# Sealed AC servo motor with toothed pulley

## Who needs it and why
An operator of packaging lines runs and repairs its own machines. Their horizontal belt axes need a servo motor that shuts water out and can be kept running from the operator's own stores.

## What it must do
- Give 4.5 kW at 2,000 rpm: 21.5 N m continuously, 70 N m when starting and stopping
- Run continuously in air up to 40 °C
- Carry a belt load of 1,500 N across the shaft, with a bearing life of 12,000 hours at 2,000 rpm
- Meet IP67

No holding brake is needed.

## What it must fit
- **Machine plate:** 180 mm square face, bore for a 114.3 mm h7 pilot, four M12 bolts on a 200 mm circle
- **Belt:** HTD 8M, 40 mm wide, its middle 44 mm in front of the plate
- **Stocked pulleys:** 26 teeth, 35 mm H7 bore, keyway for a 10 x 8 mm key, a flange at the rear only, two M5 threads in the front face
- **Amplifier:** three-phase, 200 V, 25 A continuous and 90 A peak. It reads 2,000 lines a turn with an index, and needs the rotor's angle at power-up
- **Cable plugs:** MIL-DTL-5015, inserts 24-11 for power and 20-29 for signals

## Limits
- 215 mm behind the mounting face
- 90 mm in front of it, where the belt guard begins
- 200 mm wide, and 160 mm above the shaft's axis
- 26 kg with pulley, with lifting points for a hoist

## Repair
- Pulley, shaft seal and position sensor can each be changed with the motor bolted to the machine
- Bearings can be changed in an ordinary workshop, and are catalogue sizes

## Volume
2,000 a year

---

## What the belt and the torque ask

Power and torque agree: 21.5 N m x 209 rad/s = 4.5 kW. The 26-tooth pulley has a pitch diameter of 26 x 8 / π = 66.2 mm, so rated torque pulls the belt with 21.5 / 0.0331 = 650 N. Peak torque pulls with 70 / 0.0331 = 2,115 N. That is more than the 1,500 N lasting load, so I check the shaft for both.

The hard limits are the 215 mm behind the plate and the seal against water. A fan is out; the heat leaves through the housing and the machine's plate.

## Fitting 4.5 kW into 215 mm

| Choice | Taken | Alternative | Why the alternative loses |
|---|---|---|---|
| Winding | Twelve coils, one on each tooth; they stand 11 mm beyond the iron | Coils spread over many slots | Each spans a pole, 2π x 64 / 8 = 50 mm, and the ends cross. At about 30 mm of overhang, 193 mm behind the plate becomes 231 |
| Core | Star of teeth takes ready-wound coils from outside, then goes into a yoke ring | One-piece core, wound by needle | Only about 2.3 mm stays free between neighbouring coils at the tooth shoes; a needle for 1.2 mm wire is about 3 mm thick |
| Stator's seat | Two shrunk lands, with epoxy between them | Shrink fit alone | Aluminium outgrows the steel by 1.9 µm/K, so 0.08 mm of grip is gone 42 K above room temperature |
| Position sensor | Hollow-shaft encoder on a flat spring | Shaft encoder with coupling | About 25 mm of coupling gives 218 mm |

## Torque from the air gap

The rotor is 100 mm over its magnets and 80 mm long. Rated torque loads its surface with 21.5 / (2π x 0.05² x 0.08) = 17 kPa, peak torque with 56 kPa. There are eight poles, so the current runs at 133 Hz, and 0.5 mm sheet will do.

Each coil has 72 turns of 1.2 mm wire, and four coils in parallel make a phase. That is 4.5 mm² of copper, or 5.5 A/mm² at 24.9 A. I estimate 65 V a phase at 2,000 rpm with warm magnets. That gives 3 x 65 / 209 = 0.93 N m/A, or 23 N m at 25 A before iron and friction losses. That is under a tenth above 21.5 N m, on an estimated voltage, so it isn't shown to be enough; field and losses must be calculated before release.

Sixteen magnets lie in two rows, 7.5° apart. Twelve teeth and eight poles cog every 15°, so the rows' main cogging cancels. A 0.3 mm glass band holds each row and leaves 0.7 mm of running clearance.

## Shaft and bearings under the belt

The front bearing is a 6208 centred 19 mm behind the plate, the rear one a 6206 at 138 mm. With the belt at 44 mm in front, the front bearing carries 1,500 x 182 / 119 = 2,300 N, the rear one 800 N. A 6208 rated at about 29 kN then lasts some 16,000 hours at 2,000 rpm, with the rotor's weight included.

The shaft's weakest section in bending is the front circlip's groove, 37.5 mm across: 1,500 N x 54 mm / 5,180 mm³ = 16 MPa, and 22 MPa at the peak pull. A notch factor of 4 makes that 88 MPa; C45 bears roughly 200 MPa in rotating bending. The pulleys' 35 mm bore sets the shaft's size, not its strength. Peak torque presses the key's side in the hub with 4,000 N / (37.5 x 2.5 mm) = 43 MPa, of about 100 MPa allowed.

The front bearing locates the rotor. It sits in cast iron, which grows almost as bearing steel does. An aluminium seat of 80 mm would open by about 0.055 mm over 60 K. The rear bearing floats against a wave washer.

The pulley has no shoulder behind it. An end plate bears on the shaft's end and is screwed to both shaft and pulley, so it sets the belt's line and is also the pulley's outer flange.

## Keeping water out

O-rings close both bracket spigots and the seal holder: 2 mm cord in 1.5 mm of room, a squeeze of 25%. The encoder cover's flat gasket is 2 mm thick, and washers stop it at 1.5 mm. A 1.5 mm O-ring lies in the power pedestal's foot. The foot's metal bears on the housing's bare seat, which also earths the pedestal and the receptacle.

## Pieces and how they are made

| Piece | Material | Process | What that asks of the shape |
|---|---|---|---|
| Housing | Aluminium 6063-T6 | Extruded, bored, milled | One section over 126 mm |
| Front bracket | Cast iron | Sand cast, turned | 5° draft, ribs on the back |
| Seal holder, rear bracket | Aluminium A356 | Gravity die cast, turned | Drafted pockets |
| Encoder cover, pedestal | Aluminium A380 | Die cast, faced | Walls of 2.5 and 3 mm, cored holes |
| Rotor, star and yoke sheets | M400-50A | Stamped from one strip | Each fits inside the next |
| Tooth insulators | PPS-GF40 | Injection moulded | One-piece bobbin, two slides |
| Phase barriers; cover gasket | PET; NBR | Die cut | Flat outlines |
| Lead grommet | Silicone | Moulded | Bead that strips from the mould |
| Shaft | Steel C45 | Turned, hardened at the seal, ground | Grinding reliefs |
| Balance rings | Stainless 304 | Laser cut, bored | Flat |
| End plate | Steel C45 | Turned, drilled | Round, one spigot |
| Wing spring | Stainless 301 | Laser cut | Flat |

At 2,000 motors a year the sheets come to 320,000 of each kind, which carries a progressive die.

Bearings, seals, encoder, receptacles, magnets, pulley, eye bolts and fasteners are bought.

## Leads

Three phase leads of 3.1 mm² rise through a grommet into the pedestal. Each has at least 80 mm above the seat, so the receptacle lifts 45 mm clear of the rim for soldering. The encoder's eight wires are folded, so the cover comes off far enough to pull their plug.

## Assembly and repair

1. Wind the bobbins, push them on the star, press on the yoke and varnish.
2. Drop the hot housing over the stator and cure the epoxy at 130 °C.
3. Build and balance the rotor, and add the front bracket, its bearing and the seal.
4. Slide this into the housing, then fit the rear bracket.
5. Fit the encoder and trim it while direct current holds the rotor on a pole. Close the cover.
6. Add the pedestal, power receptacle, eye bolts and pulley. Brush the rustproofing film on the bare faces, clear of the seal's lip.

For a new encoder, three cover screws, the plug, the centre bolt and the spring's four screws come out; the bearings stay shut. The lip seal comes out forwards, through the plate's bore, once pulley and key are off.

## Check against the brief

- **Rated and peak torque, at 25 and 90 A:** to be tested. I estimate 83 A at 70 N m.
- **Continuous running at 40 °C:** to be tested. I estimate 120 °C in the winding and 90 °C on the housing, which burns a hand. The caution label on top warns of it.
- **1,500 N and 12,000 hours:** met by calculation, about 16,000 hours at the front bearing and far more at the rear. How long the grease lasts in the heat is to be tested. Peak torque loads the shaft above 1,500 N for short times.
- **IP67:** to be tested. The lip seal's dust lip faces outwards and its sprung lip inwards, so standing water is its weak case. The receptacles' gaskets have no stop; screw torque sets their squeeze.
- **Plate, belt, pulley, amplifier signals and plugs:** met on the brief's sizes: 180 mm face, 114.3 mm pilot, four 13.5 mm holes on 200 mm, belt at 67 - 46 / 2 = 44 mm, 35 mm shaft, 10 x 8 mm key, 2,000 lines and index, inserts 24-11 and 20-29. The operator must still confirm the pulley's 46 mm width and its M5 threads' 45 mm circle, and that the amplifier reads the starting angle over the A, B and Z wires.
- **Length:** met, 193 mm of 215 behind the face and 81 mm of 90 in front, over the screw heads.
- **Width and height:** met, 180 mm of 200, and 144 mm of 160 above the axis, without the power plug. That will stand above 160 mm; if the operator counts it, the receptacle must face sideways.
- **Mass:** met by estimate, 22.9 kg of 26.
- **Lifting points:** met, two eye bolts rated at 80 kg each. The motor hangs nose down, since its weight lies ahead of the line between them.
- **Pulley, seal and sensor changed on the machine:** met for pulley and seal with the belt guard off, since the pulley comes forward to 113 mm; not shown for the sensor. Its cover must come back 30 mm to clear the encoder, to 223 mm behind the face, and the limit is 215 mm. The operator has to say whether that room is free for repairs; if not, the cover must be redesigned. A new encoder must be trimmed again.
- **Bearings:** catalogue sizes, met; changing them in an ordinary workshop, with the motor on the bench, is missed so far. The magnets pull hard and can crush fingers, so a guide with a screw must move the rotor out and in, and has to be made and tried before release. Still to be worked out are the magnets' pull toward the teeth, and how stiff the guide must be to keep the rotor within its 0.7 mm of clearance.

Besides the points above, two trade-offs and one open fault remain. The bonded stator can't be renewed without its housing. The rear bearing's aluminium seat opens by about 0.04 mm over 60 K, so its outer ring may creep. This is the open fault: a steel sleeve for the seat has to be worked out, and isn't in the model yet. The end plate, the shaft's end and the mounting face are unpainted, so they get a rustproofing film that dries, since oil would be thrown onto the belt and harm it. The film has to be renewed where a repair rubs it off. The model still lacks the guide for the rotor.

design.py (build123d, millimetres) builds the pieces and their assembly, and ends with product, the parts list, where each made piece names the folder of its shop programs. Its other words: bodies: what moves as one, the first standing still; joins: how the copies of a body hold; joints: a tree, each at 0 in the pose drawn; flexible: thin and springy; cables: drawn only; order: each copy with the way it comes from, and how far; show: about six seconds of the product at work; in_place: wound, tied or threaded where it sits; yearly: how many are made in a year; spec: the ratings, loads, sizes and flows of such a product; drives: what moves each axis. Part 1 of 2:

FILE: design.py
"""AC servo motor, 4.5 kW at 2000 rpm, 180 mm flange, with a toothed pulley."""

import math

from build123d import *


# A station is a distance behind the flange face. Pieces on the shaft's axis have z along it and y up.
# Flange: the usual 180 mm servo face, pilot 114.3 h7, four holes of 13.5 on 200
FRAME = 180
AXIS_HEIGHT = FRAME / 2
FLANGE_T, FLANGE_ACROSS_CORNERS, FLANGE_BLEND = 16, 230, 15
PILOT_D, PILOT_H = 114.3, 3
MOUNT_PCD, MOUNT_D = 200, 13.5
JACK_PCD, JACK_ANGLE, JACK_THREAD, JACK_SINK_D = 212, 141.5, 8, 9
TIE_PCD, TIES, TIE_ANGLE = 187, 4, 32
TIE_THREAD, TIE_LENGTH, TIE_HOLE, TIE_SINK_D, TIE_SINK = 10, 25, 11, 17.5, 10.5
DOWEL_D, DOWEL_L, DOWEL_OUT, DOWEL_ANGLE = 5, 12, 5, 90 - TIE_ANGLE
LEAD_IN = 0.5
SLIP = 0.08  # comes off a spigot that is put in by hand
COARSE = {3: 0.5, 4: 0.7, 5: 0.8, 6: 1, 8: 1.25, 10: 1.5}  # ISO 261 pitches

# Bearings (ISO 15: bore, outside, width) and what holds them
FRONT_BEARING, FRONT_BEARING_AT = (40, 80, 18), 10  # 6208
REAR_BEARING, REAR_BEARING_AT = (30, 62, 16), 130  # 6206
SEAT_OVER = 0.01  # k5 under an inner ring
FLOAT_PLAY = 0.02  # H7 round an outer ring
CLAMP_GAP = 0.3  # behind the seal holder, so that its screws clamp the front bearing
WAVE_OD, WAVE_ID, WAVE_T, WAVE_H, WAVE_FREE = 61.6, 52.3, 0.7, 2.8, 4.5
SHAFT_CLIP = dict(groove=37.5, t=1.75, lug=6, back=4.4, hole=2.5, gap=5.6)  # DIN 471, 40
CORE_CLIP = dict(groove=42.5, t=1.75, lug=6.7, back=4.7, hole=2.5, gap=6.2)  # DIN 471, 45
CLIP_PLAY = 0.1
ORING_CORD, ORING_DEPTH, ORING_WIDTH, ORING_FROM_FACE = 2, 1.5, 2.7, 2
GASKET_T, GASKET_SET = 1, 0.8  # under the receptacles
COVER_GASKET_T, COVER_GASKET_SET, GASKET_WEB = 2, 1.5, 3

# Front bracket behind its flange
SPIGOT_H, SPIGOT_WALL = 7, 7
FRONT_REGISTER, REAR_REGISTER = 167, 164
FRONT_HUB_D, FRONT_HUB_END, FRONT_SHOULDER_D = 102, 33, 72
FRONT_RIB_TOP, FRONT_WEB_T = 18, 10
FRONT_POCKETS = dict(inner=116, outer=144, land=7, count=8, corner=5)
CAST_DRAFT, CAST_FILLET = 5, 3

# Seal holder and lip seal (ISO 6194)
HOLDER_D, HOLDER_AT = 104, -2
HOLDER_T = FRONT_BEARING_AT - HOLDER_AT
HOLDER_POCKETS = dict(inner=70, outer=89, land=13, count=3, corner=2)
HOLDER_POCKET_DEPTH, HOLDER_ANGLE = 6, 9
HOLDER_PCD, HOLDER_SCREWS, HOLDER_THREAD, HOLDER_SCREW = 92, HOLDER_POCKETS["count"], 4, 30
HOLDER_RING_AT, HOLDER_LEAD_IN = 7, 0.8  # for its O-ring
SEAL, SEAL_DEPTH = (40, 55, 7), 7.3
SEAL_SHOULDER_D, HOLDER_RELIEF_D, HOLDER_RELIEF = 53, 70, 1.5

# Housing: a cross on a round, extruded
HOUSING_END, ARM_WIDTH, ARM_EDGE, ARM_ROOT = 142, 117, 3, 6
HOUSING_L = HOUSING_END - FLANGE_T
EYE_THREAD, EYE_SHANK, EYE_OUTER, EYE_INNER, EYE_COLLAR, EYE_COLLAR_H, EYE_NECK, EYE_CENTRE = 8, 13, 33, 20, 16, 5.5, 11, 19
EYES = [(61.5, 50, 14), (106.5, -50, -85)]  # station, across, turn
WINDOW_AT, WINDOW_L, WINDOW_W, THROUGH_WALL = 128, 20, 10, 12  # for the phase leads
GROMMET_WALL, GROMMET_RIM, GROMMET_BEAD, GROMMET_T, GROMMET_GRIP = 1.5, 1.2, 0.6, 1.2, 8.4
# The pedestal's seat is milled, and masked from the paint: the pedestal and the earth terminal lie on bare metal.
SEAT_W, SEAT_CORNER, SEAT_DEPTH = 51, 5, 0.3
SEAT_HEIGHT = FRAME / 2 - SEAT_DEPTH
EARTH_AT, EARTH_ACROSS, EARTH_TURN, EARTH_THREAD, EARTH_SCREW = 121, -14, 110, 4, 10
TOOTHED_WASHER, WASHER_TEETH = (4.3, 8, 0.5), 14  # DIN 6798 A, pressed flat
CAUTION_LABEL, CAUTION_AT, LABEL_T = (21, 32), 53, 0.15
RATING_LABEL, STOCK_LABEL, TEST_LABEL_D = (55, 32), (66, 25), 11
RATING_AT, STOCK_AT, TEST_AT = (77, 0), (81, 37.5), (96, -22)  # station, and height over the axis

# Stator: a star of 12 teeth takes the ready-wound coils from outside, and is then pressed into its yoke
STACK_AT, SHEETS, SHEET_T = 40, 160, 0.5
STACK_L = SHEETS * SHEET_T
STACK_END = STACK_AT + STACK_L
# The stator is bonded in: two shrunk lands (166 H7/r6) centre it, and the recess between them is filled with epoxy.
# That is cured at 130 C, while the housing stands wide, so that the seat stays pressed, and passes heat, at any lower temperature.
STATOR_D, STATOR_BORE, SHRINK = 166, 102, 0.08
BOND_D, BOND_LAND, BOND_RAMP = 166.2, 10, 0.5  # 29000 mm2 of bond, which the peak torque loads with 0.03 MPa
TEETH, TOOTH_W, SLOT_FROM, SLOT_TO, SLOT_CORNER = 12, 14, 53, 74, 0.5
TOOTH_ANGLE = 360 / TEETH
BRIDGE_L, BRIDGE_T = 3.5, 0.5  # from shoe to shoe, thin enough to saturate
DOVETAIL_NECK, DOVETAIL_W, DOVETAIL_H, DOVETAIL_CORNER, DOVETAIL_GRIP = 8, 10, 3, 0.3, 0.015
WELD_NOTCHES, WELD_NOTCH_D = 6, 4
# Each tooth's insulator is a bobbin in one piece; the shortest way over it from wire to iron is 3 mm.
BOBBIN_PLAY, STACK_PLAY, BOBBIN_DRAFT = 0.1, 0.3, 0.55
BOBBIN_H = SLOT_TO - SLOT_FROM - BOBBIN_PLAY
LINER_T, CAP_T, CAP_EDGE, GUARD_T, GUARD_CORNER, GUARD_NOTCH_W, GUARD_NOTCH_AT = 1.2, 1.5, 1.5, 1.5, 6, 6, 3.5
GUARD_MARGINS = (0.8, 1.5)  # by which the inner and the outer guard stand out beside the turns
COIL_FROM, COIL_TO, TURNS, COIL_WIRE = SLOT_FROM + GUARD_T + 0.2, SLOT_FROM + BOBBIN_H - GUARD_T - 0.2, 72, 1.2
BARRIER_T, BARRIER_PLAY, BARRIER_W, BARRIER_L = 0.5, 0.1, 23, 92

# Rotor: 8 poles in two staggered rows
POLES, STAGGER = 8, 7.5
CORE_D, CORE_BORE, CORE_GRIP = 86, 45, 0.06
NIB_W, NIB_H = 2, 1
TAB_W, TAB_DEPTH, TAB_PLAY = 6, 3, 0.1
ROTOR_D, MAGNET_CROWN_R, MAGNET_ANGLE, MAGNET_L = 100, 22, 42, STACK_L / 2
BAND_T, BAND_L = 0.3, 38
RING_D, RING_T, RING_HOLES, RING_PCD, RING_HOLE_D = 82, 4, 12, 68, 6
CLIP_LAND = 3.5

# Shaft: end 35 h6 with a DIN 6885 key
SHAFT_D, SHAFT_OUT, SHAFT_STEP, SHAFT_PLAY = 35, 65, -5, 0.01
TRACK_D, TRACK_NOSE_D, TRACK_LEAD = 39.95, 37, 2.5
COLLAR_D, REAR_SHOULDER_D, NECK_D = 50, 37, 17.5
STUB_D, STUB_PLAY, STUB_AT, SHAFT_END, STUB_THREAD, STUB_SCREW = 10, 0.02, 155, 169, 4, 16
STUB_FLAT, STUB_FLAT_L, STUB_FLAT_PLAY = 4, 8, 0.03  # in line with the sheets' keyway, it clocks the encoder to the magnets
RELIEF_W, RELIEF_DEPTH, CENTRE_D = 2, 0.3, 5
KEY_W, KEY_H, KEY_L, KEY_FROM_END, KEY_SHAFT_DEPTH, KEY_HUB_DEPTH, KEYWAY_R = 10, 8, 50, 3, 5, 3.3, 0.5
KEY_AT = -SHAFT_OUT + KEY_FROM_END + KEY_L / 2
ROTOR_ANGLE = -108  # where the key points

# Pulley: HTD 8M (ISO 13050 H8M), for a 40 mm belt
PULLEY_TEETH, BELT_PITCH, PITCH_LINE = 26, 8, 0.686
PULLEY_D = round(PULLEY_TEETH * BELT_PITCH / math.pi - 2 * PITCH_LINE, 2)
GROOVE_R, GROOVE_DEPTH, TIP_R = 2.6, 3.45, 0.8
PULLEY_AT, PULLEY_W, PULLEY_FLANGE_D, PULLEY_FLANGE_T = -67, 46, 74, 1.5
FLARE, FLARE_FROM = 10, 65  # the belt's lead-in: degrees, and diameter
FLANGE_BORE, LIP_INNER, LIP_OUTER, LIP_H = 54, 51, 56, 0.8
PLATE_T, PLATE_RIM_T = 3, 2.2
INNER_SCREWS, INNER_THREAD, INNER_LENGTH, INNER_HOLE = 16, 6, 20, 6.6
OUTER_SCREWS, OUTER_THREAD, OUTER_LENGTH, OUTER_HOLE = 45, 5, 12, 5.5
THICK_WASHER = (6.4, 13, 3)
LOCK_WASHERS = {3: (3.1, 6.2, 0.8), 4: (4.1, 7.6, 0.9), 5: (5.1, 9.2, 1.2), 6: (6.1, 11.8, 1.6)}  # DIN 127 B
WIDE_WASHER = (3.2, 9, 0.8)  # ISO 7093
BONDED_SEAL = (3.6, 7.5, 1)  # under the signal receptacle's screws, whose holes open into the cover
STOP_WASHER, STOP_GRIP = (4.3, 9, COVER_GASKET_SET), 0.3  # in the cover's gasket

# Rear bracket
REAR_T, REAR_DRAFT, REAR_EDGE = 11, 2, 1.5
REAR_FACE = HOUSING_END + REAR_T
REAR_HUB_D, REAR_BORE, REAR_WEB_T = 76, 20, 5.5
REAR_POCKETS = dict(inner=86, outer=140, land=11, count=6, corner=5)
REAR_THREAD, REAR_SCREW, REAR_HOLE, REAR_SINK_D, REAR_SINK = 6, 16, 6.6, 11, 6.5
SEAT_RING_OD, SEAT_RING_ID, SEAT_RING_H = 106.6, 90, 3.7

# Encoder cover: a can with a tower and three lugs, its back and inside
COVER_AT, COVER_H, COVER_D, COVER_WALL, COVER_EDGE = REAR_FACE + COVER_GASKET_SET, 38.4, 112, 2.5, 4
COVER_DRAFT, CORE_DRAFT = 1, 1.7
TOWER_W, TOWER_TOP, TOWER_DECK = 41, 75.7, 5.2
COVER_PCD, COVER_ANGLE, LUGS, LUG_W, LUG_WEB, LUG_H, LUG_HOLE = 129, 30, 3, 11, 4.5, 26, 4.6
COVER_THREAD, COVER_SCREW, GASKET_RIM = 4, 35, 1.5

# Pedestal and the two MIL-DTL-5015 box receptacles
PEDESTAL_AT, PEDESTAL_FOOT, PEDESTAL_TOP, PEDESTAL_H, PEDESTAL_CORNER = 116, 49, 45, 29.5, 2.5
PEDESTAL_WALL, PEDESTAL_BOSS_D, PEDESTAL_DECK, PEDESTAL_CORE_D = 3, 9, 8.5, 4
# Two ears inside screw it to the housing. They lie off its middle, so that it goes on one way only
EARS, EAR_W, EAR_T, EAR_SPOT_D, EAR_SPOT = [(-5.5, 13.5), (-5.5, -13.5)], 10, 4.5, 8.5, 0.3
EAR_THREAD, EAR_SCREW, EAR_HOLE = 4, 12, 4.5
FOOT_CORD, FOOT_GROOVE_R, FOOT_GROOVE_W, FOOT_GROOVE_DEPTH = 1.5, 4.8, 2.1, 1.1  # the O-ring in its foot
POWER = dict(flange=44.5, holes=34.9, hole=3.7, thread=38.1, high=23.6, rear=35)  # shell 24, 1 1/2-18 UNEF
SIGNAL = dict(flange=38.1, holes=29.4, hole=3.2, thread=31.75, high=22, rear=28.5)  # shell 20, 1 1/4-18 UNEF
SOCKET_T, SOCKET_WALL, SOCKET_REAR, SOCKET_FLOOR, SOCKET_PITCH, CUP_L, PIN_BELOW_RIM = 3, 1.8, 9, 7, 25.4 / 18, 5, 3
SOCKET_THREAD, POWER_SCREW, SIGNAL_SCREW, SIGNAL_BORE = 3, 10, 10, 29
POWER_HEIGHT = SEAT_HEIGHT + PEDESTAL_H + GASKET_SET
SIGNAL_AT, SIGNAL_HEIGHT = COVER_AT + COVER_H / 2, TOWER_TOP + GASKET_SET
PHASE_PINS, PHASE_PIN_D = [(0, y) for y in (8.7, 0, -8.7)], 3.6  # insert 24-11
SMALL_PINS, SMALL_PIN_D = [(x, y) for x in (8, -8) for y in (6.2, 0, -6.2)], 2.4
SIGNAL_PINS, SIGNAL_PIN_D = [(r * math.cos(math.tau * k / n), r * math.sin(math.tau * k / n)) for r, n in ((9.5, 11), (4.8, 5), (0, 1)) for k in range(n)], 1.6  # insert 20-29

# Encoder: a sealed hollow-shaft unit of the 58 mm size, on a wing spring
WING_T, WING_PCD, WING_BODY_PCD, WING_THREAD, WING_SCREW, WING_HOLE = 0.3, 98, 46, 3, 6, 3.4
WING_RING, WING_ARC_D, WING_ARM_W, WING_EAR_W = (26, 36), 80, 5, 8
WING_SETTING = 6  # degrees each way, to trim what the stub's flat and the stator's clocking leave
BODY_AT, BODY_D, BODY_H, BODY_CAP_H, BODY_PLAY, BODY_BORE = REAR_FACE + SEAT_RING_H + WING_T, 58, 23, 12, 0.2, 10
HUB_D, HUB_L, HUB_BORE_DEPTH, HUB_HOLE, HUB_FLANGE_D, HUB_FLANGE_AT, HUB_FLANGE_T = 15, 22, 16, 4.5, 24, 5, 10
HEADER, HEADER_Y, PLUG, PLUG_IN, PLUG_PITCH, PLUG_WAYS = (13.25, 4.05, 4.25), 21, (11.25, 5.7, 3), 3, 1.25, 8  # JST GH

# Thread that each screw takes in its hole
GRIP = {
    "tie": TIE_LENGTH - (FLANGE_T - TIE_SINK),
    "rear": REAR_SCREW - (REAR_T - REAR_SINK),
    "holder": HOLDER_SCREW - LOCK_WASHERS[4][2] - (FRONT_HUB_END - FRONT_BEARING_AT),
    "cover": COVER_SCREW - LOCK_WASHERS[4][2] - LUG_H - COVER_GASKET_SET,
    "power": POWER_SCREW - LOCK_WASHERS[3][2] - WIDE_WASHER[2] - SOCKET_T - GASKET_SET,
    "inner": INNER_LENGTH - THICK_WASHER[2] - LOCK_WASHERS[6][2] - (-SHAFT_OUT - PULLEY_AT + PLATE_T),
    "outer": OUTER_LENGTH - LOCK_WASHERS[5][2] - PLATE_T,
    "stub": STUB_SCREW - LOCK_WASHERS[4][2] - (STUB_AT + HUB_L - SHAFT_END),
    "wing": WING_SCREW - WING_T,
}
ON_FLOOR = (Align.CENTER, Align.CENTER, Align.MIN)
HANGING = (Align.CENTER, Align.CENTER, Align.MAX)


def tan(degrees):
    return math.tan(math.radians(degrees))


def polar(radius, degrees):
    return radius * math.cos(math.radians(degrees)), radius * math.sin(math.radians(degrees))


def bolt_circle(pcd, count, first):
    return [polar(pcd / 2, first + 360 * k / count) for k in range(count)]


def square(pitch):
    return [(x * pitch / 2, y * pitch / 2) for x, y in ((1, 1), (-1, 1), (-1, -1), (1, -1))]


def half_section(*corners):
    """A sketch to revolve about z. A corner is (diameter, z), and may add "C" or "R" and a size: its chamfer or radius."""
    with BuildSketch() as sketch:
        Polygon(*[(c[0] / 2, c[1]) for c in corners], align=None)
        for d, z, kind, size in (c for c in corners if len(c) == 4):
            corner = sketch.vertices().sort_by_distance((d / 2, z, 0))[0]
            (chamfer if kind == "C" else fillet)(corner, size)
    return Plane.XZ * sketch.sketch


def tap_depths(thread, grip):
    """Depths of thread and of tap drill for a screw that goes grip deep."""
    threaded = math.ceil(10 * (grip + 1.5 * COARSE[thread]) + 0.5) / 10
    return threaded, math.ceil(10 * (threaded + 1.5 * COARSE[thread]) + 0.5) / 10


def tapped_hole(thread, grip):
    """A blind tapped hole, down from z = 0, that ends in a 140 degree drill point."""
    threaded, drilled = tap_depths(thread, grip)
    core = thread - COARSE[thread]
    with BuildPart() as hole:
        revolve(half_section((0, 0), (thread, 0), (thread, -threaded), (core, -threaded), (core, -drilled), (0, -drilled - core / 2 * tan(20))), Axis.Z)
    return hole.part


def cast_pockets(depth, floor_radius, inner, outer, land, count, corner):
    """A ring of drafted pockets that go in along z from z = 0, with a land on +x."""
    with BuildPart() as pockets:
        with BuildSketch() as mouths:
            Circle(outer / 2)
            Circle(inner / 2, mode=Mode.SUBTRACT)
            with PolarLocations(0, count):
                Rectangle(outer, land, align=(Align.MIN, Align.CENTER), mode=Mode.SUBTRACT)
            fillet(mouths.vertices(), corner)
        extrude(amount=depth, taper=CAST_DRAFT)
        fillet(pockets.edges().group_by(Axis.Z)[-1], floor_radius)
    return pockets.part


def ring_groove(floor, start, end, outside):
    with BuildPart() as groove:
        revolve(half_section((floor, start), (outside, start), (outside, end), (floor, end)), Axis.Z)
    return groove.part


def flange_outline():
    with BuildSketch() as outline:
        Rectangle(FRAME, FRAME)
        Circle(FLANGE_ACROSS_CORNERS / 2, mode=Mode.INTERSECT)
        fillet(outline.vertices(), FLANGE_BLEND)
    return outline.sketch


def frame_outline():
    """The housing's section: its corners are relieved for the mounting bolts."""
    with BuildSketch() as outline:
        RectangleRounded(FRAME, ARM_WIDTH, ARM_EDGE)
        RectangleRounded(ARM_WIDTH, FRAME, ARM_EDGE)
        with Locations(Rot(0, 0, 10)):
            Circle(FRAME / 2 - 0.5)
        fillet([v for v in outline.vertices() if abs(math.hypot(v.X, v.Y) - FRAME / 2 + 0.5) < 0.01], ARM_ROOT)
    return outline.sketch


def spigot(register, face, way):
    """Corners of a spigot with its O-ring groove, from the joint face outward; way is 1 along z, or -1."""
    d, floor = register - SLIP, register - 2 * ORING_DEPTH
    near, far = face + way * ORING_FROM_FACE, face + way * (ORING_FROM_FACE + ORING_WIDTH)
    return [(d, face), (d, near), (floor, near), (floor, far), (d, far), (d, face + way * SPIGOT_H, "C", LEAD_IN)]


def front_dish():
    """Corners of the front bracket's cast inside, from the spigot to the hub."""
    rim = FRONT_REGISTER - 2 * SPIGOT_WALL
    spigot_draft = 2 * (FLANGE_T + SPIGOT_H - FRONT_RIB_TOP) * tan(CAST_DRAFT)
    hub_draft = 2 * (FRONT_HUB_END - FRONT_RIB_TOP) * tan(CAST_DRAFT)
    return [(rim, FLANGE_T + SPIGOT_H), (rim - spigot_draft, FRONT_RIB_TOP, "R", CAST_FILLET), (FRONT_HUB_D + hub_draft, FRONT_RIB_TOP, "R", CAST_FILLET), (FRONT_HUB_D, FRONT_HUB_END)]


def front_pockets():
    return Location((0, 0, FRONT_RIB_TOP), (180, 0, 0)) * cast_pockets(FRONT_RIB_TOP - FRONT_WEB_T, CAST_FILLET, **FRONT_POCKETS)


FRONT_BORES = [
    (HOLDER_D, -PILOT_H, "C", HOLDER_LEAD_IN), (HOLDER_D, FRONT_BEARING_AT + CLAMP_GAP),
    (FRONT_BEARING[1] + FLOAT_PLAY, FRONT_BEARING_AT + CLAMP_GAP, "C", LEAD_IN), (FRONT_BEARING[1] + FLOAT_PLAY, FRONT_BEARING_AT + FRONT_BEARING[2]),
    (FRONT_SHOULDER_D, FRONT_BEARING_AT + FRONT_BEARING[2]), (FRONT_SHOULDER_D, FRONT_HUB_END),
]
PILOT_FIT = PILOT_D - 0.02


def make_front_bracket():
    with BuildPart() as bracket:
        extrude(flange_outline(), FLANGE_T)
        Cylinder(PILOT_FIT / 2, 2 * FLANGE_T, mode=Mode.SUBTRACT)
        revolve(half_section((PILOT_FIT, -PILOT_H, "C", LEAD_IN), (PILOT_FIT, FLANGE_T), *spigot(FRONT_REGISTER, FLANGE_T, 1), *front_dish(), *FRONT_BORES[::-1]), Axis.Z)
        add(front_pockets(), mode=Mode.SUBTRACT)
        with Locations(*bolt_circle(MOUNT_PCD, 4, 45)):
            Hole(MOUNT_D / 2)
        with Locations(*[Location((x, y, 0), (180, 0, 0)) for x, y in bolt_circle(JACK_PCD, 2, JACK_ANGLE)]):
            CounterSinkHole(JACK_THREAD / 2, JACK_SINK_D / 2, counter_sink_angle=90)
        with Locations(*bolt_circle(TIE_PCD, TIES, TIE_ANGLE)):
            Hole(TIE_HOLE / 2)
            Cylinder(TIE_SINK_D / 2, TIE_SINK, align=ON_FLOOR, mode=Mode.SUBTRACT)
        with Locations(*bolt_circle(HOLDER_PCD, HOLDER_SCREWS, HOLDER_ANGLE)):
            Hole((HOLDER_THREAD + 0.5) / 2)
        with Locations((*polar(TIE_PCD / 2, DOWEL_ANGLE), FLANGE_T)):
            Cylinder((DOWEL_D + 0.1) / 2, DOWEL_OUT + 1, align=HANGING, mode=Mode.SUBTRACT)
    return bracket.part


def holder_pockets():
    return cast_pockets(HOLDER_POCKET_DEPTH, 1, **HOLDER_POCKETS)


HOLDER_RIM = [(HOLDER_D - SLIP, 0, "C", 0.7), (HOLDER_D - SLIP, HOLDER_T, "C", LEAD_IN)]
HOLDER_GROOVE = (HOLDER_D - 2 * ORING_DEPTH, HOLDER_RING_AT, HOLDER_RING_AT + ORING_WIDTH)
HOLDER_BORES = [(SEAL[1], 0, "C", LEAD_IN), (SEAL[1], SEAL_DEPTH), (SEAL_SHOULDER_D, SEAL_DEPTH), (SEAL_SHOULDER_D, HOLDER_T - HOLDER_RELIEF), (HOLDER_RELIEF_D, HOLDER_T - HOLDER_RELIEF), (HOLDER_RELIEF_D, HOLDER_T)]


def make_seal_holder():
    with BuildPart() as holder:
        revolve(half_section(*HOLDER_RIM, *HOLDER_BORES[::-1]), Axis.Z)
        add(holder_pockets(), mode=Mode.SUBTRACT)
        add(ring_groove(*HOLDER_GROOVE, HOLDER_D), mode=Mode.SUBTRACT)
        with Locations(*[(x, y, HOLDER_T) for x, y in bolt_circle(HOLDER_PCD, HOLDER_SCREWS, 0)]):
            add(tapped_hole(HOLDER_THREAD, GRIP["holder"]), mode=Mode.SUBTRACT)
    return holder.part


# The stator comes in from the front, and stops on the shoulder of the rear register.
# The curing fixture clocks it, by a notch of the yoke and the housing's dowel hole.
HOUSING_BORE = [
    (FRONT_REGISTER + 1, 0), (FRONT_REGISTER, 1.2), (FRONT_REGISTER, STACK_AT - FLANGE_T - 3), (STATOR_D, STACK_AT - FLANGE_T - 1),
    (STATOR_D, STACK_END - FLANGE_T), (REAR_REGISTER, STACK_END - FLANGE_T), (REAR_REGISTER, HOUSING_L - 1.2), (REAR_REGISTER + 1, HOUSING_L),
]
BOND_FROM, BOND_TO = STACK_AT + BOND_LAND - FLANGE_T, STACK_END - BOND_LAND - FLANGE_T
BOND_RECESS = [(STATOR_D, BOND_FROM), (BOND_D, BOND_FROM + BOND_RAMP), (BOND_D, BOND_TO - BOND_RAMP), (STATOR_D, BOND_TO)]
DOWEL_DEPTH = DOWEL_L - DOWEL_OUT


def make_housing():
    top = Plane((0, FRAME / 2, -FLANGE_T), x_dir=(0, 0, 1), z_dir=(0, 1, 0))  # x is the station, y runs across
    with BuildPart() as housing:
        extrude(frame_outline(), HOUSING_L)
        revolve(half_section((0, 0), *HOUSING_BORE, (0, HOUSING_L)), Axis.Z, mode=Mode.SUBTRACT)
        revolve(half_section((0, BOND_FROM), *BOND_RECESS, (0, BOND_TO)), Axis.Z, mode=Mode.SUBTRACT)
        with Locations(*[Location((x, y, 0), (180, 0, 0)) for x, y in bolt_circle(TIE_PCD, TIES, TIE_ANGLE)]):
            add(tapped_hole(TIE_THREAD, GRIP["tie"]), mode=Mode.SUBTRACT)
        with Locations(*[(x, y, HOUSING_L) for x, y in bolt_circle(TIE_PCD, TIES, TIE_ANGLE)]):
            add(tapped_hole(REAR_THREAD, GRIP["rear"]), mode=Mode.SUBTRACT)
        with Locations(*[(*polar(TIE_PCD / 2, DOWEL_ANGLE), z) for z in (0, HOUSING_L)]):
            Cylinder(DOWEL_D / 2, 2 * DOWEL_DEPTH, mode=Mode.SUBTRACT)
        with Locations(top):
            with Locations(*[eye[:2] for eye in EYES]):
                add(tapped_hole(EYE_THREAD, EYE_SHANK), mode=Mode.SUBTRACT)
            with Locations((EARTH_AT, EARTH_ACROSS)):
                Cylinder(EARTH_THREAD / 2, THROUGH_WALL, align=HANGING, mode=Mode.SUBTRACT)
            with Locations(*[(PEDESTAL_AT + x, y) for x, y in EARS]):
                Cylinder(EAR_THREAD / 2, THROUGH_WALL, align=HANGING, mode=Mode.SUBTRACT)
        with BuildSketch(top):
            with Locations((PEDESTAL_AT, 0)):
                RectangleRounded(SEAT_W, SEAT_W, SEAT_CORNER)
        extrude(amount=-SEAT_DEPTH, mode=Mode.SUBTRACT)
        with BuildSketch(top):
            with Locations((WINDOW_AT, 0)):
                SlotOverall(WINDOW_L, WINDOW_W, rotation=90)
        extrude(amount=-THROUGH_WALL, mode=Mode.SUBTRACT)
    return housing.part


def make_lead_grommet():
    """Lines the window: a rim outside, on z = 0, and a bead that snaps out under the wall."""
    with BuildPart() as grommet:
        for z, high, proud in ((0, GROMMET_T, GROMMET_RIM), (-GROMMET_GRIP, GROMMET_GRIP, 0), (-GROMMET_GRIP - GROMMET_T, GROMMET_T, GROMMET_BEAD)):
            with BuildSketch(Plane.XY.offset(z)):
                SlotOverall(WINDOW_L + 2 * proud, WINDOW_W + 2 * proud, rotation=90)
                SlotOverall(WINDOW_L - 2 * GROMMET_WALL, WINDOW_W - 2 * GROMMET_WALL, rotation=90, mode=Mode.SUBTRACT)
            extrude(amount=high)
    return grommet.part


REAR_HUB_H = HOUSING_END - REAR_BEARING_AT
REAR_SEAT_END = REAR_BEARING[2] + WAVE_H - REAR_HUB_H
REAR_BORES = [(REAR_BEARING[1] + FLOAT_PLAY, -REAR_HUB_H, "C", LEAD_IN), (REAR_BEARING[1] + FLOAT_PLAY, REAR_SEAT_END), (REAR_BORE, REAR_SEAT_END), (REAR_BORE, REAR_T)]
SEAT_RING = [(SEAT_RING_OD, REAR_T), (SEAT_RING_OD, REAR_T + SEAT_RING_H, "C", LEAD_IN), (SEAT_RING_ID, REAR_T + SEAT_RING_H), (SEAT_RING_ID, REAR_T)]


def rear_dish():
    """Corners of the rear bracket's cast inside, from the spigot to the hub."""
    rim = REAR_REGISTER - 2 * SPIGOT_WALL
    return [(rim, -SPIGOT_H), (rim - 2 * SPIGOT_H * tan(CAST_DRAFT), 0, "R", CAST_FILLET), (REAR_HUB_D + 2 * REAR_HUB_H * tan(CAST_DRAFT), 0, "R", CAST_FILLET), (REAR_HUB_D, -REAR_HUB_H)]


def rear_pockets():
    return Rot(0, 0, COVER_ANGLE) * cast_pockets(REAR_T - REAR_WEB_T, CAST_FILLET, **REAR_POCKETS)


def make_rear_bracket():
    with BuildPart() as bracket:
        extrude(frame_outline(), REAR_T, taper=REAR_DRAFT)
        fillet(bracket.edges().group_by(Axis.Z)[-1], REAR_EDGE)
        Cylinder(REAR_HUB_D / 2, 3 * REAR_T, mode=Mode.SUBTRACT)
        revolve(half_section((REAR_REGISTER - SLIP, REAR_T), *spigot(REAR_REGISTER, 0, -1), *rear_dish(), *REAR_BORES, *SEAT_RING[::-1]), Axis.Z)
        add(rear_pockets(), mode=Mode.SUBTRACT)
        with Locations(*[(x, y, REAR_T) for x, y in bolt_circle(TIE_PCD, TIES, TIE_ANGLE)]):
            CounterBoreHole(REAR_HOLE / 2, REAR_SINK_D / 2, REAR_SINK)
        with Locations(*[(x, y, REAR_T) for x, y in bolt_circle(COVER_PCD, LUGS, COVER_ANGLE)]):
            add(tapped_hole(COVER_THREAD, GRIP["cover"]), mode=Mode.SUBTRACT)
        with Locations(*[(x, y, REAR_T + SEAT_RING_H) for x, y in bolt_circle(WING_PCD, 2, 0)]):
            add(tapped_hole(WING_THREAD, GRIP["wing"]), mode=Mode.SUBTRACT)
        with Locations(polar(TIE_PCD / 2, DOWEL_ANGLE)):
            Cylinder((DOWEL_D + 0.1) / 2, DOWEL_OUT + 1, align=ON_FLOOR, mode=Mode.SUBTRACT)
    return bracket.part


def cover_lugs():
    """Each is a boss on a web."""
    with BuildSketch() as lugs:
        with PolarLocations(COVER_PCD / 2, LUGS, COVER_ANGLE):
            Circle(LUG_W / 2)
            Rectangle(LUG_W, LUG_WEB, align=(Align.MAX, Align.CENTER))
        fillet(lugs.vertices().filter_by(lambda corner: COVER_D < 2 * math.hypot(corner.X, corner.Y) < COVER_PCD), 1)
    return lugs.sketch


def cover_outside(deck):
    """The cover's outer body: a can, the tower for the receptacle, up to y = deck at its foot, and three lugs."""
    with BuildPart() as outside:
        revolve(half_section((0, 0), (COVER_D, 0), (COVER_D - 2 * COVER_H * tan(COVER_DRAFT), COVER_H, "R", COVER_EDGE), (0, COVER_H)), Axis.Z)
        with BuildSketch():
            RectangleRounded(TOWER_W, deck, 1.5, align=(Align.CENTER, Align.MIN))
        extrude(amount=COVER_H, taper=COVER_DRAFT)
        extrude(cover_lugs(), LUG_H, taper=COVER_DRAFT)
        roots = outside.edges().filter_by(lambda edge: abs((edge % 0.5).Z) > 0.9 and 0.9 * COVER_D < 2 * math.hypot((edge @ 0.5).X, (edge @ 0.5).Y) < COVER_D)
        fillet([edge for edge in roots if abs((edge @ 0.5).Y) > 1], 1)
    return outside.part


def cover_room():
    """What the core forms: the can's and the tower's inside, and the lugs' holes."""
    high, bore = COVER_H - COVER_WALL, COVER_D - 2 * COVER_WALL
    with BuildPart() as room:
        with BuildSketch() as mouth:
            with Locations(Rot(0, 0, 90)):
                Circle(bore / 2)
            Rectangle(TOWER_W - 2 * COVER_WALL, TOWER_TOP - TOWER_DECK, align=(Align.CENTER, Align.MIN))
            fillet(mouth.vertices(), 3)
        extrude(amount=high, taper=CORE_DRAFT)
        fillet(room.edges().group_by(Axis.Z)[-1], 1.5)
        with PolarLocations(COVER_PCD / 2, LUGS, COVER_ANGLE):
            Cone(LUG_HOLE / 2 + LUG_H * tan(CORE_DRAFT), LUG_HOLE / 2, LUG_H, align=ON_FLOOR)
    return room.part


DECK_STOCK = 1.2


def make_encoder_cover():
    deck = Plane((0, TOWER_TOP, COVER_H / 2), x_dir=(0, 0, 1), z_dir=(0, 1, 0))
    with BuildPart() as cover:
        add(cover_outside(TOWER_TOP + DECK_STOCK))
        split(bisect_by=deck, keep=Keep.BOTTOM)
        add(cover_room(), mode=Mode.SUBTRACT)
        with Locations(deck):
            Cylinder(SIGNAL_BORE / 2, 2 * TOWER_DECK, align=HANGING, mode=Mode.SUBTRACT)
            with Locations(*square(SIGNAL["holes"])):
                Cylinder(SOCKET_THREAD / 2, 2 * TOWER_DECK, align=HANGING, mode=Mode.SUBTRACT)
    return cover.part


def make_cover_gasket():
    """Its ears hold the three washers that stop its squeeze."""
    ear, hole = STOP_WASHER[1] + 2 * GASKET_WEB, STOP_WASHER[1] - STOP_GRIP
    with BuildPart() as gasket:
        with BuildSketch():
            with Locations(Rot(0, 0, 90)):
                Circle(COVER_D / 2 + GASKET_RIM)
            Rectangle(TOWER_W + 2 * GASKET_RIM, TOWER_TOP, align=(Align.CENTER, Align.MIN))
            with PolarLocations(COVER_PCD / 2, LUGS, COVER_ANGLE):
                Circle(ear / 2)
                Rectangle(ear, ear, align=(Align.MAX, Align.CENTER))
            Circle(COVER_D / 2 - COVER_WALL, mode=Mode.SUBTRACT)
            Rectangle(TOWER_W - 2 * COVER_WALL, TOWER_TOP - TOWER_DECK, align=(Align.CENTER, Align.MIN), mode=Mode.SUBTRACT)
            with PolarLocations(COVER_PCD / 2, LUGS, COVER_ANGLE):
                Circle(hole / 2, mode=Mode.SUBTRACT)
        extrude(amount=COVER_GASKET_T)
    return gasket.part


def pedestal_casting():
    """A tapered box, open at both ends, with a boss in each corner and two ears at its foot."""
    mouth = PEDESTAL_TOP - 2 * PEDESTAL_WALL
    with BuildPart() as casting:
        for z, side in ((0, PEDESTAL_FOOT), (PEDESTAL_H, PEDESTAL_TOP)):
            with BuildSketch(Plane.XY.offset(z)):
                RectangleRounded(side, side, PEDESTAL_CORNER)
        loft(ruled=True)
        with BuildSketch(Plane.XY.offset(PEDESTAL_H)) as room:
            Rectangle(mouth, mouth)
            with Locations(*square(POWER["holes"])):
                Circle(PEDESTAL_BOSS_D / 2, mode=Mode.SUBTRACT)
            fillet(room.vertices(), 2)
        extrude(amount=-PEDESTAL_H, taper=CORE_DRAFT, mode=Mode.SUBTRACT)
        with BuildSketch():
            for x, y in EARS:
                SlotCenterPoint((x, math.copysign(mouth / 2, y)), (x, y), EAR_W + 2 * EAR_T * tan(CAST_DRAFT))
            Rectangle(PEDESTAL_TOP, PEDESTAL_TOP, mode=Mode.INTERSECT)
        extrude(amount=EAR_T, dir=(0, 0, 1), taper=CAST_DRAFT)
    return casting.part


def pedestal_pins(stock=0):
    """They core the corners out from below."""
    high = stock + PEDESTAL_H - PEDESTAL_DECK
    with BuildPart() as pins:
        with Locations(*[(x, y, -stock) for x, y in square(POWER["holes"])]):
            Cone(PEDESTAL_CORE_D / 2 + high * tan(CORE_DRAFT), PEDESTAL_CORE_D / 2, high, align=ON_FLOOR)
    return pins.part


def foot_groove(beside=0):
    """The outline that runs so far outside the middle of the pedestal's O-ring groove."""
    with BuildSketch() as outline:
        radius = FOOT_GROOVE_R + beside
        RectangleRounded(POWER["holes"] + 2 * radius, POWER["holes"] + 2 * radius, radius)
    return outline.sketch


def make_pedestal():
    """Its faced foot is screwed hard on the housing's bare seat, which earths it."""
    with BuildPart() as pedestal:
        add(pedestal_casting())
        add(pedestal_pins(), mode=Mode.SUBTRACT)
        with BuildSketch():
            add(foot_groove(FOOT_GROOVE_W / 2))
            add(foot_groove(-FOOT_GROOVE_W / 2), mode=Mode.SUBTRACT)
        extrude(amount=FOOT_GROOVE_DEPTH, mode=Mode.SUBTRACT)
        with Locations(*[(x, y, EAR_T) for x, y in EARS]):
            CounterBoreHole(EAR_HOLE / 2, EAR_SPOT_D / 2, EAR_SPOT, EAR_T)
        with Locations(*[(x, y, PEDESTAL_H) for x, y in square(POWER["holes"])]):
            add(tapped_hole(SOCKET_THREAD, GRIP["power"]), mode=Mode.SUBTRACT)
    return pedestal.part


def slot_edge(radial, clear):
    """How far from a tooth's middle one comes to clear of the slot's middle plane."""
    return radial * tan(TOOTH_ANGLE / 2) - clear / math.cos(math.radians(TOOTH_ANGLE / 2))


def dovetail(grip=0):
    """On the end of the tooth that points along x; it is grip larger all round than its groove."""
    half = [(SLOT_TO - 1, DOVETAIL_NECK / 2 + grip), (SLOT_TO, DOVETAIL_NECK / 2 + grip), (SLOT_TO + DOVETAIL_H + grip, DOVETAIL_W / 2 + grip)]
    with BuildSketch() as tail:
        Polygon(*[(x, -y) for x, y in half], *half[::-1], align=None)
        fillet(tail.vertices().group_by(Axis.X)[-1], DOVETAIL_CORNER + grip)
    return tail.sketch


def make_stator_sheet():
    """The star of teeth: thin bridges join their shoes, and close the slots toward the rotor."""
    tail, root = dovetail(DOVETAIL_GRIP), math.hypot(SLOT_FROM, TOOTH_W / 2)
    with BuildPart() as sheet:
        with BuildSketch() as star:
            RegularPolygon(SLOT_FROM, TEETH, major_radius=False, rotation=TOOTH_ANGLE / 2)
            with PolarLocations(0, TEETH):
                Rectangle(SLOT_TO, TOOTH_W, align=(Align.MIN, Align.CENTER))
                add(tail)
            fillet(star.vertices().filter_by(lambda corner: abs(math.hypot(corner.X, corner.Y) - root) < 0.01), SLOT_CORNER)
            with PolarLocations(STATOR_BORE / 2 + BRIDGE_T, TEETH, TOOTH_ANGLE / 2):
                RectangleRounded(2 * BRIDGE_L, BRIDGE_L, SLOT_CORNER, align=(Align.MIN, Align.CENTER), mode=Mode.SUBTRACT)
            Circle(STATOR_BORE / 2, mode=Mode.SUBTRACT)
        extrude(amount=SHEET_T)
    return sheet.part


def make_yoke_sheet():
    groove = dovetail()
    with BuildPart() as sheet:
        with BuildSketch():
            Circle((STATOR_D + SHRINK) / 2)
            RegularPolygon(SLOT_TO, TEETH, major_radius=False, rotation=TOOTH_ANGLE / 2, mode=Mode.SUBTRACT)
            with PolarLocations(0, TEETH):
                add(groove, mode=Mode.SUBTRACT)
            with PolarLocations(STATOR_D / 2, WELD_NOTCHES):
                Circle(WELD_NOTCH_D / 2, mode=Mode.SUBTRACT)  # the weld seams lie in these
        extrude(amount=SHEET_T)
    return sheet.part


# Bobbin and coil have z along their tooth, from the shoe outward, and x along the stack, to the front.
BORE_L, BORE_W = STACK_L + 2 * STACK_PLAY, TOOTH_W + 2 * BOBBIN_PLAY
TUBE_L, TUBE_W = BORE_L + 2 * CAP_T, BORE_W + 2 * LINER_T
GUARD_CLEAR = BARRIER_T / 2 + BARRIER_PLAY
GUARD_WIDTHS = [2 * slot_edge(SLOT_FROM + z, GUARD_CLEAR) for z in (GUARD_T, BOBBIN_H - GUARD_T)]
COIL_BUILDS = [(wide - TUBE_W) / 2 - margin for wide, margin in zip(GUARD_WIDTHS, GUARD_MARGINS)]


def coil_build(radial):
    """How thick the turns lie at that distance from the axis."""
    return COIL_BUILDS[0] + (COIL_BUILDS[1] - COIL_BUILDS[0]) * (radial - COIL_FROM) / (COIL_TO - COIL_FROM)


def bobbin_tube():
    """The section that the wire is wound on; its ends are crowned for draft."""
    half = [(TUBE_L / 2, -TUBE_W / 2), (TUBE_L / 2 + TUBE_W / 2 * tan(BOBBIN_DRAFT), 0), (TUBE_L / 2, TUBE_W / 2)]
    with BuildSketch() as tube:
        Polygon(*half, *[(-x, -y) for x, y in half], align=None)
        fillet(tube.vertices().filter_by(lambda corner: abs(corner.Y) > 1), CAP_EDGE)
    return tube.sketch


def bobbin_gap(reach):
    """The room between the guards, as far as reach from the middle; it widens to both sides for draft."""
    low, high = [[face + way * (wide / 2 - y) * tan(BOBBIN_DRAFT) for y in (0, reach)] for face, way, wide in zip((GUARD_T, BOBBIN_H - GUARD_T), (1, -1), GUARD_WIDTHS)]
    with BuildPart() as gap:
        with BuildSketch(Plane.YZ):
            Polygon((0, low[0]), (reach, low[1]), (reach, high[1]), (0, high[0]), (-reach, high[1]), (-reach, low[1]), align=None)
        extrude(amount=reach, both=True)
    return gap.part


def bobbin_blank():
    """The two guards and the tube between them. The inner guard's sides lie against the phase barriers."""
    lengths = [TUBE_L + 2 * (build + GUARD_MARGINS[1]) for build in COIL_BUILDS]
    with BuildPart() as blank:
        with BuildSketch():
            RectangleRounded(lengths[0], 2 * slot_edge(SLOT_FROM, GUARD_CLEAR), GUARD_CORNER)
        extrude(amount=2 * GUARD_T, taper=-TOOTH_ANGLE / 2)
        with BuildSketch(Plane.XY.offset(BOBBIN_H)):
            RectangleRounded(lengths[1], GUARD_WIDTHS[1], GUARD_CORNER)
            with Locations((-STACK_L / 2 - GUARD_NOTCH_AT, 0)):
                RectangleRounded(TOOTH_W, GUARD_NOTCH_W, 1, align=(Align.MAX, Align.CENTER), mode=Mode.SUBTRACT)  # the wire's way out
        extrude(amount=-2 * GUARD_T)
        add(bobbin_gap(STACK_L), mode=Mode.SUBTRACT)
        extrude(bobbin_tube(), BOBBIN_H)
    return blank.part


def bobbin_bore():
    """It widens toward the shoe, where the tooth enters."""
    with BuildPart() as bore:
        for z, lead_in in ((0, LEAD_IN), (LEAD_IN, 0), (BOBBIN_H, 0)):
            wider = lead_in + (BOBBIN_H - z) * tan(BOBBIN_DRAFT)
            with BuildSketch(Plane.XY.offset(z)):
                RectangleRounded(BORE_L + 2 * wider, BORE_W + 2 * wider, STACK_PLAY + wider)
        loft(ruled=True)
    return bore.part


def make_tooth_insulator():
    with BuildPart() as insulator:
        add(bobbin_blank())
        add(bobbin_bore(), mode=Mode.SUBTRACT)
    return insulator.part


def make_coil():
    # Its turns of one wire are laid in layers on the turning bobbin, and drawn as one bundle
    with BuildPart() as coil:
        for radial, build in zip((COIL_FROM, COIL_TO), COIL_BUILDS):
            with BuildSketch(Plane.XY.offset(radial - SLOT_FROM)):
                RectangleRounded(TUBE_L + 2 * build, TUBE_W + 2 * build, CAP_EDGE + build)
        loft(ruled=True)
        extrude(bobbin_tube(), BOBBIN_H, mode=Mode.SUBTRACT)
    return coil.part


def make_phase_barrier():
    with BuildPart() as barrier:
        with BuildSketch():
            RectangleRounded(BARRIER_W, BARRIER_L, 2)
        extrude(amount=BARRIER_T)
    return barrier.part


RELIEF = 2 * RELIEF_DEPTH
FRONT_SEAT, REAR_SEAT, CORE_SEAT = FRONT_BEARING[0] + SEAT_OVER, REAR_BEARING[0] + SEAT_OVER, CORE_BORE + CORE_GRIP
END_SEAT, STUB_SEAT = SHAFT_D - SHAFT_PLAY, STUB_D - STUB_PLAY
COLLAR_FROM, COLLAR_TO, CORE_CLIP_AT = FRONT_BEARING_AT + FRONT_BEARING[2], STACK_AT - RING_T, STACK_END + RING_T
CORE_SEAT_END = CORE_CLIP_AT + CORE_CLIP["t"] + CLIP_PLAY + CLIP_LAND
NECK_AT = REAR_BEARING_AT + REAR_BEARING[2]
SHAFT_FRONT = [
    (END_SEAT, -SHAFT_OUT, "C", 1), (END_SEAT, SHAFT_STEP), (TRACK_NOSE_D, SHAFT_STEP), (TRACK_D, SHAFT_STEP + TRACK_LEAD),
    (TRACK_D, FRONT_BEARING_AT), (FRONT_SEAT, FRONT_BEARING_AT), (FRONT_SEAT, COLLAR_FROM), (COLLAR_D, COLLAR_FROM, "C", LEAD_IN),
]
SHAFT_REAR = [
    (COLLAR_D, COLLAR_TO, "C", LEAD_IN), (CORE_SEAT, COLLAR_TO), (CORE_SEAT, CORE_SEAT_END, "C", LEAD_IN), (REAR_SHOULDER_D, CORE_SEAT_END),
    (REAR_SHOULDER_D, REAR_BEARING_AT), (REAR_SEAT, REAR_BEARING_AT), (REAR_SEAT, NECK_AT, "C", 1), (NECK_D, NECK_AT),
    (NECK_D, STUB_AT), (STUB_SEAT, STUB_AT), (STUB_SEAT, SHAFT_END, "C", LEAD_IN),
]
SHAFT_GROOVES = [  # floor diameter, from, to: three grinding reliefs and the two circlips' grooves
    (SHAFT_D - RELIEF, SHAFT_STEP - RELIEF_W, SHAFT_STEP),
    (SHAFT_CLIP["groove"], FRONT_BEARING_AT - SHAFT_CLIP["t"] - CLIP_PLAY, FRONT_BEARING_AT),
    (FRONT_BEARING[0] - RELIEF, COLLAR_FROM - RELIEF_W, COLLAR_FROM),
    (CORE_CLIP["groove"], CORE_CLIP_AT, CORE_SEAT_END - CLIP_LAND),
    (REAR_BEARING[0] - RELIEF, REAR_BEARING_AT, REAR_BEARING_AT + RELIEF_W),
]
TAB_WAY_FROM, TAB_WAY_TO = STACK_AT - TAB_W / 2, CORE_SEAT_END + TAB_W / 2


def keyway(floor, middle, length, wide):
    with BuildPart() as way:
        with BuildSketch(Plane.YZ.offset(floor)):
            with Locations((0, middle)):
                SlotOverall(length, wide, rotation=90)
        extrude(amount=wide)
        fillet(way.edges().group_by(Axis.X)[0], KEYWAY_R)
    return way.part


def make_shaft():
    with BuildPart() as shaft:
        revolve(half_section((0, -SHAFT_OUT + CENTRE_D / 2 / tan(30)), (CENTRE_D, -SHAFT_OUT), *SHAFT_FRONT, *SHAFT_REAR, (0, SHAFT_END)), Axis.Z)
        for groove in SHAFT_GROOVES:
            add(ring_groove(*groove, COLLAR_D), mode=Mode.SUBTRACT)
        add(keyway(SHAFT_D / 2 - KEY_SHAFT_DEPTH, KEY_AT, KEY_L, KEY_W), mode=Mode.SUBTRACT)
        add(keyway(CORE_BORE / 2 - TAB_DEPTH, (TAB_WAY_FROM + TAB_WAY_TO) / 2, TAB_WAY_TO - TAB_WAY_FROM, TAB_W), mode=Mode.SUBTRACT)
        with Locations(*[Location((x, y, -SHAFT_OUT), (180, 0, 0)) for x, y in bolt_circle(INNER_SCREWS, 2, 90)]):
            add(tapped_hole(INNER_THREAD, GRIP["inner"]), mode=Mode.SUBTRACT)
        with Locations((0, 0, SHAFT_END)):
            add(tapped_hole(STUB_THREAD, GRIP["stub"]), mode=Mode.SUBTRACT)
        with Locations((STUB_FLAT, 0, SHAFT_END)):
            Box(STUB_D, STUB_D, STUB_FLAT_L, align=(Align.MIN, Align.CENTER, Align.MAX), mode=Mode.SUBTRACT)
    return shaft.part


def make_rotor_sheet():
    """The nibs between the poles lie half the stagger off the tab: turned over, the sheet serves the second row."""
    with BuildPart() as sheet:
        with BuildSketch():
            Circle(CORE_D / 2)
            with PolarLocations(CORE_D / 2, POLES, STAGGER / 2 + 180 / POLES):
                RectangleRounded(2 * NIB_H, NIB_W, 0.3)
            Circle(CORE_BORE / 2, mode=Mode.SUBTRACT)
            with Locations((CORE_BORE / 2, 0)):
                RectangleRounded(2 * (TAB_DEPTH - 0.5), TAB_W - TAB_PLAY, 0.5)
        extrude(amount=SHEET_T)
    return sheet.part


def make_magnet():
    with BuildPart() as magnet:
        with BuildSketch():
            with Locations(Location((ROTOR_D / 2 - MAGNET_CROWN_R, 0), 180)):
                Circle(MAGNET_CROWN_R)
            Polygon((0, 0), polar(ROTOR_D, -MAGNET_ANGLE / 2), polar(ROTOR_D, MAGNET_ANGLE / 2), align=None, mode=Mode.INTERSECT)
            with Locations(Rot(0, 0, 180)):
                Circle(CORE_D / 2, mode=Mode.SUBTRACT)
        extrude(amount=MAGNET_L)
    return magnet.part


def make_magnet_band():
    """Drawn taut over the magnets' crowns."""
    with BuildPart() as band:
        for crown, mode in ((MAGNET_CROWN_R + BAND_T, Mode.ADD), (MAGNET_CROWN_R, Mode.SUBTRACT)):
            with BuildSketch():
                RegularPolygon(ROTOR_D / 2 - MAGNET_CROWN_R, POLES)
                offset(amount=crown)
            extrude(amount=BAND_L, mode=mode)
    return band.part


def make_balance_ring():
    with BuildPart() as ring:
        revolve(half_section((CORE_BORE, 0), (RING_D, 0), (RING_D, RING_T), (CORE_BORE, RING_T, "C", LEAD_IN)), Axis.Z)
        with PolarLocations(RING_PCD / 2, RING_HOLES):
            Hole(RING_HOLE_D / 2)  # these take the balancing compound
    return ring.part


PLATE_H = PLATE_T - SHAFT_OUT - PULLEY_AT
PLATE_PROFILE = [(PULLEY_FLANGE_D, 0, "C", 0.4), (PULLEY_FLANGE_D, PLATE_RIM_T), (PULLEY_D, PLATE_T), (SHAFT_D - 0.1, PLATE_T), (SHAFT_D - 0.1, PLATE_H, "C", LEAD_IN)]

def make_end_plate():
    """The pulley's outer flange: its spigot enters the pulley's bore and bears on the shaft's end."""
    with BuildPart() as plate:
        revolve(half_section((0, 0), *PLATE_PROFILE, (0, PLATE_H)), Axis.Z)
        with Locations(*bolt_circle(INNER_SCREWS, 2, 90)):
            Hole(INNER_HOLE / 2, 2 * PLATE_H)
        with Locations(*bolt_circle(OUTER_SCREWS, 2, 90)):
            Hole(OUTER_HOLE / 2, 2 * PLATE_H)
    return plate.part


def make_wing_spring():
    """Two curved arms keep the encoder from turning, and let it follow the shaft's growth and run-out."""
    with BuildPart() as spring:
        with BuildSketch():
            Circle(WING_RING[1] / 2)
            SlotCenterToCenter(WING_ARC_D, WING_EAR_W, rotation=90)
            with PolarLocations((WING_PCD + WING_ARC_D) / 4, 2):
                SlotCenterToCenter((WING_PCD - WING_ARC_D) / 2, WING_EAR_W)
            for turn in (0, 180):
                with BuildLine(mode=Mode.PRIVATE):
                    arm = CenterArc((0, 0), WING_ARC_D / 2, turn, 90)
                    ear = CenterArc((0, 0), WING_PCD / 2, turn - WING_SETTING, 2 * WING_SETTING)
                SlotArc(arm, WING_ARM_W)
                SlotArc(ear, WING_EAR_W)
                SlotArc(ear, WING_HOLE, mode=Mode.SUBTRACT)
            Circle(WING_RING[0] / 2, mode=Mode.SUBTRACT)
            with Locations(*bolt_circle(WING_BODY_PCD, 2, 90)):
                Circle(WING_HOLE / 2, mode=Mode.SUBTRACT)
        extrude(amount=WING_T)
    return spring.part


# Bought parts
def make_ring(bore, outside, high):
    with BuildPart() as ring:
        Cylinder(outside / 2, high, align=ON_FLOOR)
        Hole(bore / 2, 2 * high)
    return ring.part


def make_lock_washer(thread):
    bore, outside, high = LOCK_WASHERS[thread]
    with BuildPart() as washer:
        add(make_ring(bore, outside, high))
        with Locations(Location((outside / 2, 0, high / 2), (30, 0, 0))):
            Box(outside - 1, 0.3, 4 * high, mode=Mode.SUBTRACT)
    return washer.part


def make_toothed_washer():
    bore, outside, high = TOOTHED_WASHER
    with BuildPart() as washer:
        add(make_ring(*TOOTHED_WASHER))
        with PolarLocations(outside / 2, WASHER_TEETH):
            Box((outside - bore) / 2, 0.3, high, align=ON_FLOOR, mode=Mode.SUBTRACT)
    return washer.part


def make_cap_screw(thread, length):
    head, key = {4: (7, 3), 5: (8.5, 4), 6: (10, 5), 10: (16, 8)}[thread]  # ISO 4762
    with BuildPart() as screw:
        revolve(half_section((0, -length), (thread, -length, "C", min(0.12 * thread, 0.6)), (thread, 0), (head, 0), (head, thread, "C", 0.09 * thread), (0, thread)), Axis.Z)
        with BuildSketch(Plane.XY.offset(thread)):
            RegularPolygon(key / 2, 6, major_radius=False)
        extrude(amount=-0.55 * thread, mode=Mode.SUBTRACT)
    return screw.part


def make_pan_screw(thread, length):
    head, high = {3: (5.6, 2.4), 4: (8, 3.1)}[thread]  # ISO 7045
    with BuildPart() as screw:
        revolve(half_section((0, -length), (thread, -length, "C", 0.12 * thread), (thread, 0), (head, 0), (head, high, "R", 0.55 * high), (0, high)), Axis.Z)
        with BuildSketch(Plane.XY.offset(high)):
            Rectangle(0.55 * head, 0.12 * head)
            Rectangle(0.12 * head, 0.55 * head)
        extrude(amount=-0.55 * high, mode=Mode.SUBTRACT)
    return screw.part


def washers(thread, wide=False):
    """How thick a screw's captive washers are together."""
    return LOCK_WASHERS[thread][2] + wide * WIDE_WASHER[2]


def make_washer_screw(thread, length, wide=False):
    """A pan-head screw with a captive spring washer, and a wide one under that; they bear on z = 0."""
    with BuildPart() as screw:
        with Locations((0, 0, washers(thread, wide))):
            add(make_pan_screw(thread, length))
        with Locations((0, 0, wide * WIDE_WASHER[2])):
            add(make_lock_washer(thread))
        if wide:
            add(make_ring(*WIDE_WASHER))
    return screw.part


def make_dowel():
    with BuildPart() as dowel:
        Cylinder(DOWEL_D / 2, DOWEL_L, align=ON_FLOOR)
        chamfer(dowel.edges().filter_by(GeomType.CIRCLE), LEAD_IN)
    return dowel.part


def make_key(wide, high, length):
    with BuildPart() as key:
        with BuildSketch():
            SlotOverall(length, wide)
        extrude(amount=high)
        chamfer(key.edges().group_by(Axis.Z)[0] + key.edges().group_by(Axis.Z)[-1], LEAD_IN)
    return key.part


def ball_track(bore, outside, wide, play=0):
    return Pos(0, 0, wide / 2) * Torus((bore + outside) / 4, 0.15 * (outside - bore) + play, mode=Mode.PRIVATE)


def make_inner_ring(bore, outside, wide):
    land, edge = bore + 0.3 * (outside - bore), wide / 18
    with BuildPart() as ring:
        revolve(half_section((bore, 0, "R", edge), (land, 0), (land, wide), (bore, wide, "R", edge)), Axis.Z)
        add(ball_track(bore, outside, wide, 0.04), mode=Mode.SUBTRACT)
    return ring.part


def make_outer_ring(bore, outside, wide):
    # The balls are drawn as a ring, in one with it and with the seals
    gap, land, edge = bore + 0.3 * (outside - bore) + 0.1, outside - 0.26 * (outside - bore), wide / 18
    with BuildPart() as ring:
        revolve(half_section((gap, 0.3), (land, 0.3), (land, 0), (outside, 0, "R", edge), (outside, wide, "R", edge), (land, wide), (land, wide - 0.3), (gap, wide - 0.3)), Axis.Z)
        add(ball_track(bore, outside, wide))
    return ring.part


def make_circlip(groove, t, lug, back, hole, gap):
    inner, across = groove / 2, gap / 2 + hole
    with BuildPart() as clip:
        with BuildSketch():
            with Locations((0, 0.2 * back)):
                Circle(inner + 0.8 * back)
            with Locations((-across, -0.6 * inner), (across, -0.6 * inner)):
                Rectangle(2 * hole, inner + lug, align=(Align.CENTER, Align.MAX))
            Circle(inner + lug, mode=Mode.INTERSECT)
            Circle(inner, mode=Mode.SUBTRACT)
            Rectangle(gap, inner + 2 * lug, align=(Align.CENTER, Align.MAX), mode=Mode.SUBTRACT)
            down = math.sqrt((inner + lug - hole) ** 2 - across**2)
            with Locations((-across, -down), (across, -down)):
                Circle(hole / 2, mode=Mode.SUBTRACT)
        extrude(amount=t)
    return clip.part


def make_wave_washer():
    wave = (WAVE_H - WAVE_T) / 2
    rims = [Edge.make_spline([(*polar(d / 2, a), wave + wave * math.cos(math.radians(3 * a))) for a in range(0, 360, 10)], periodic=True) for d in (WAVE_ID, WAVE_OD)]
    with BuildPart() as washer:
        extrude(Face.make_surface_from_curves(*rims), amount=WAVE_T, dir=(0, 0, 1))
    return washer.part


def make_lip_seal():
    """The air side lies on z = 0; it has a dust lip, and a garter spring on the main lip."""
    shaft, outside, wide = SEAL
    case = [(0.93, 0), (1, 0.1), (1, 0.9), (0.93, 1), (0.76, 1), (0.72, 0.95), (0.72, 0.28)]
    lips = [(0.3, 0.28), (0.25, 0.42), (0.3, 0.56), (0.4, 0.6), (0.4, 0.88), (0.3, 0.95), (0.23, 0.95), (0, 0.72), (0.2, 0.28), (0.2, 0.18), (0, 0.1), (0, 0.04), (0.22, 0)]
    with BuildPart() as seal:
        revolve(half_section(*[(shaft + a * (outside - shaft), b * wide) for a, b in case], *[(TRACK_D + 2 * a * wide, b * wide) for a, b in lips]), Axis.Z)
    return seal.part


def make_o_ring(register):
    with BuildPart() as ring:
        Torus(register / 2 - ORING_DEPTH + ORING_CORD / 2, ORING_CORD / 2)
    return ring.part
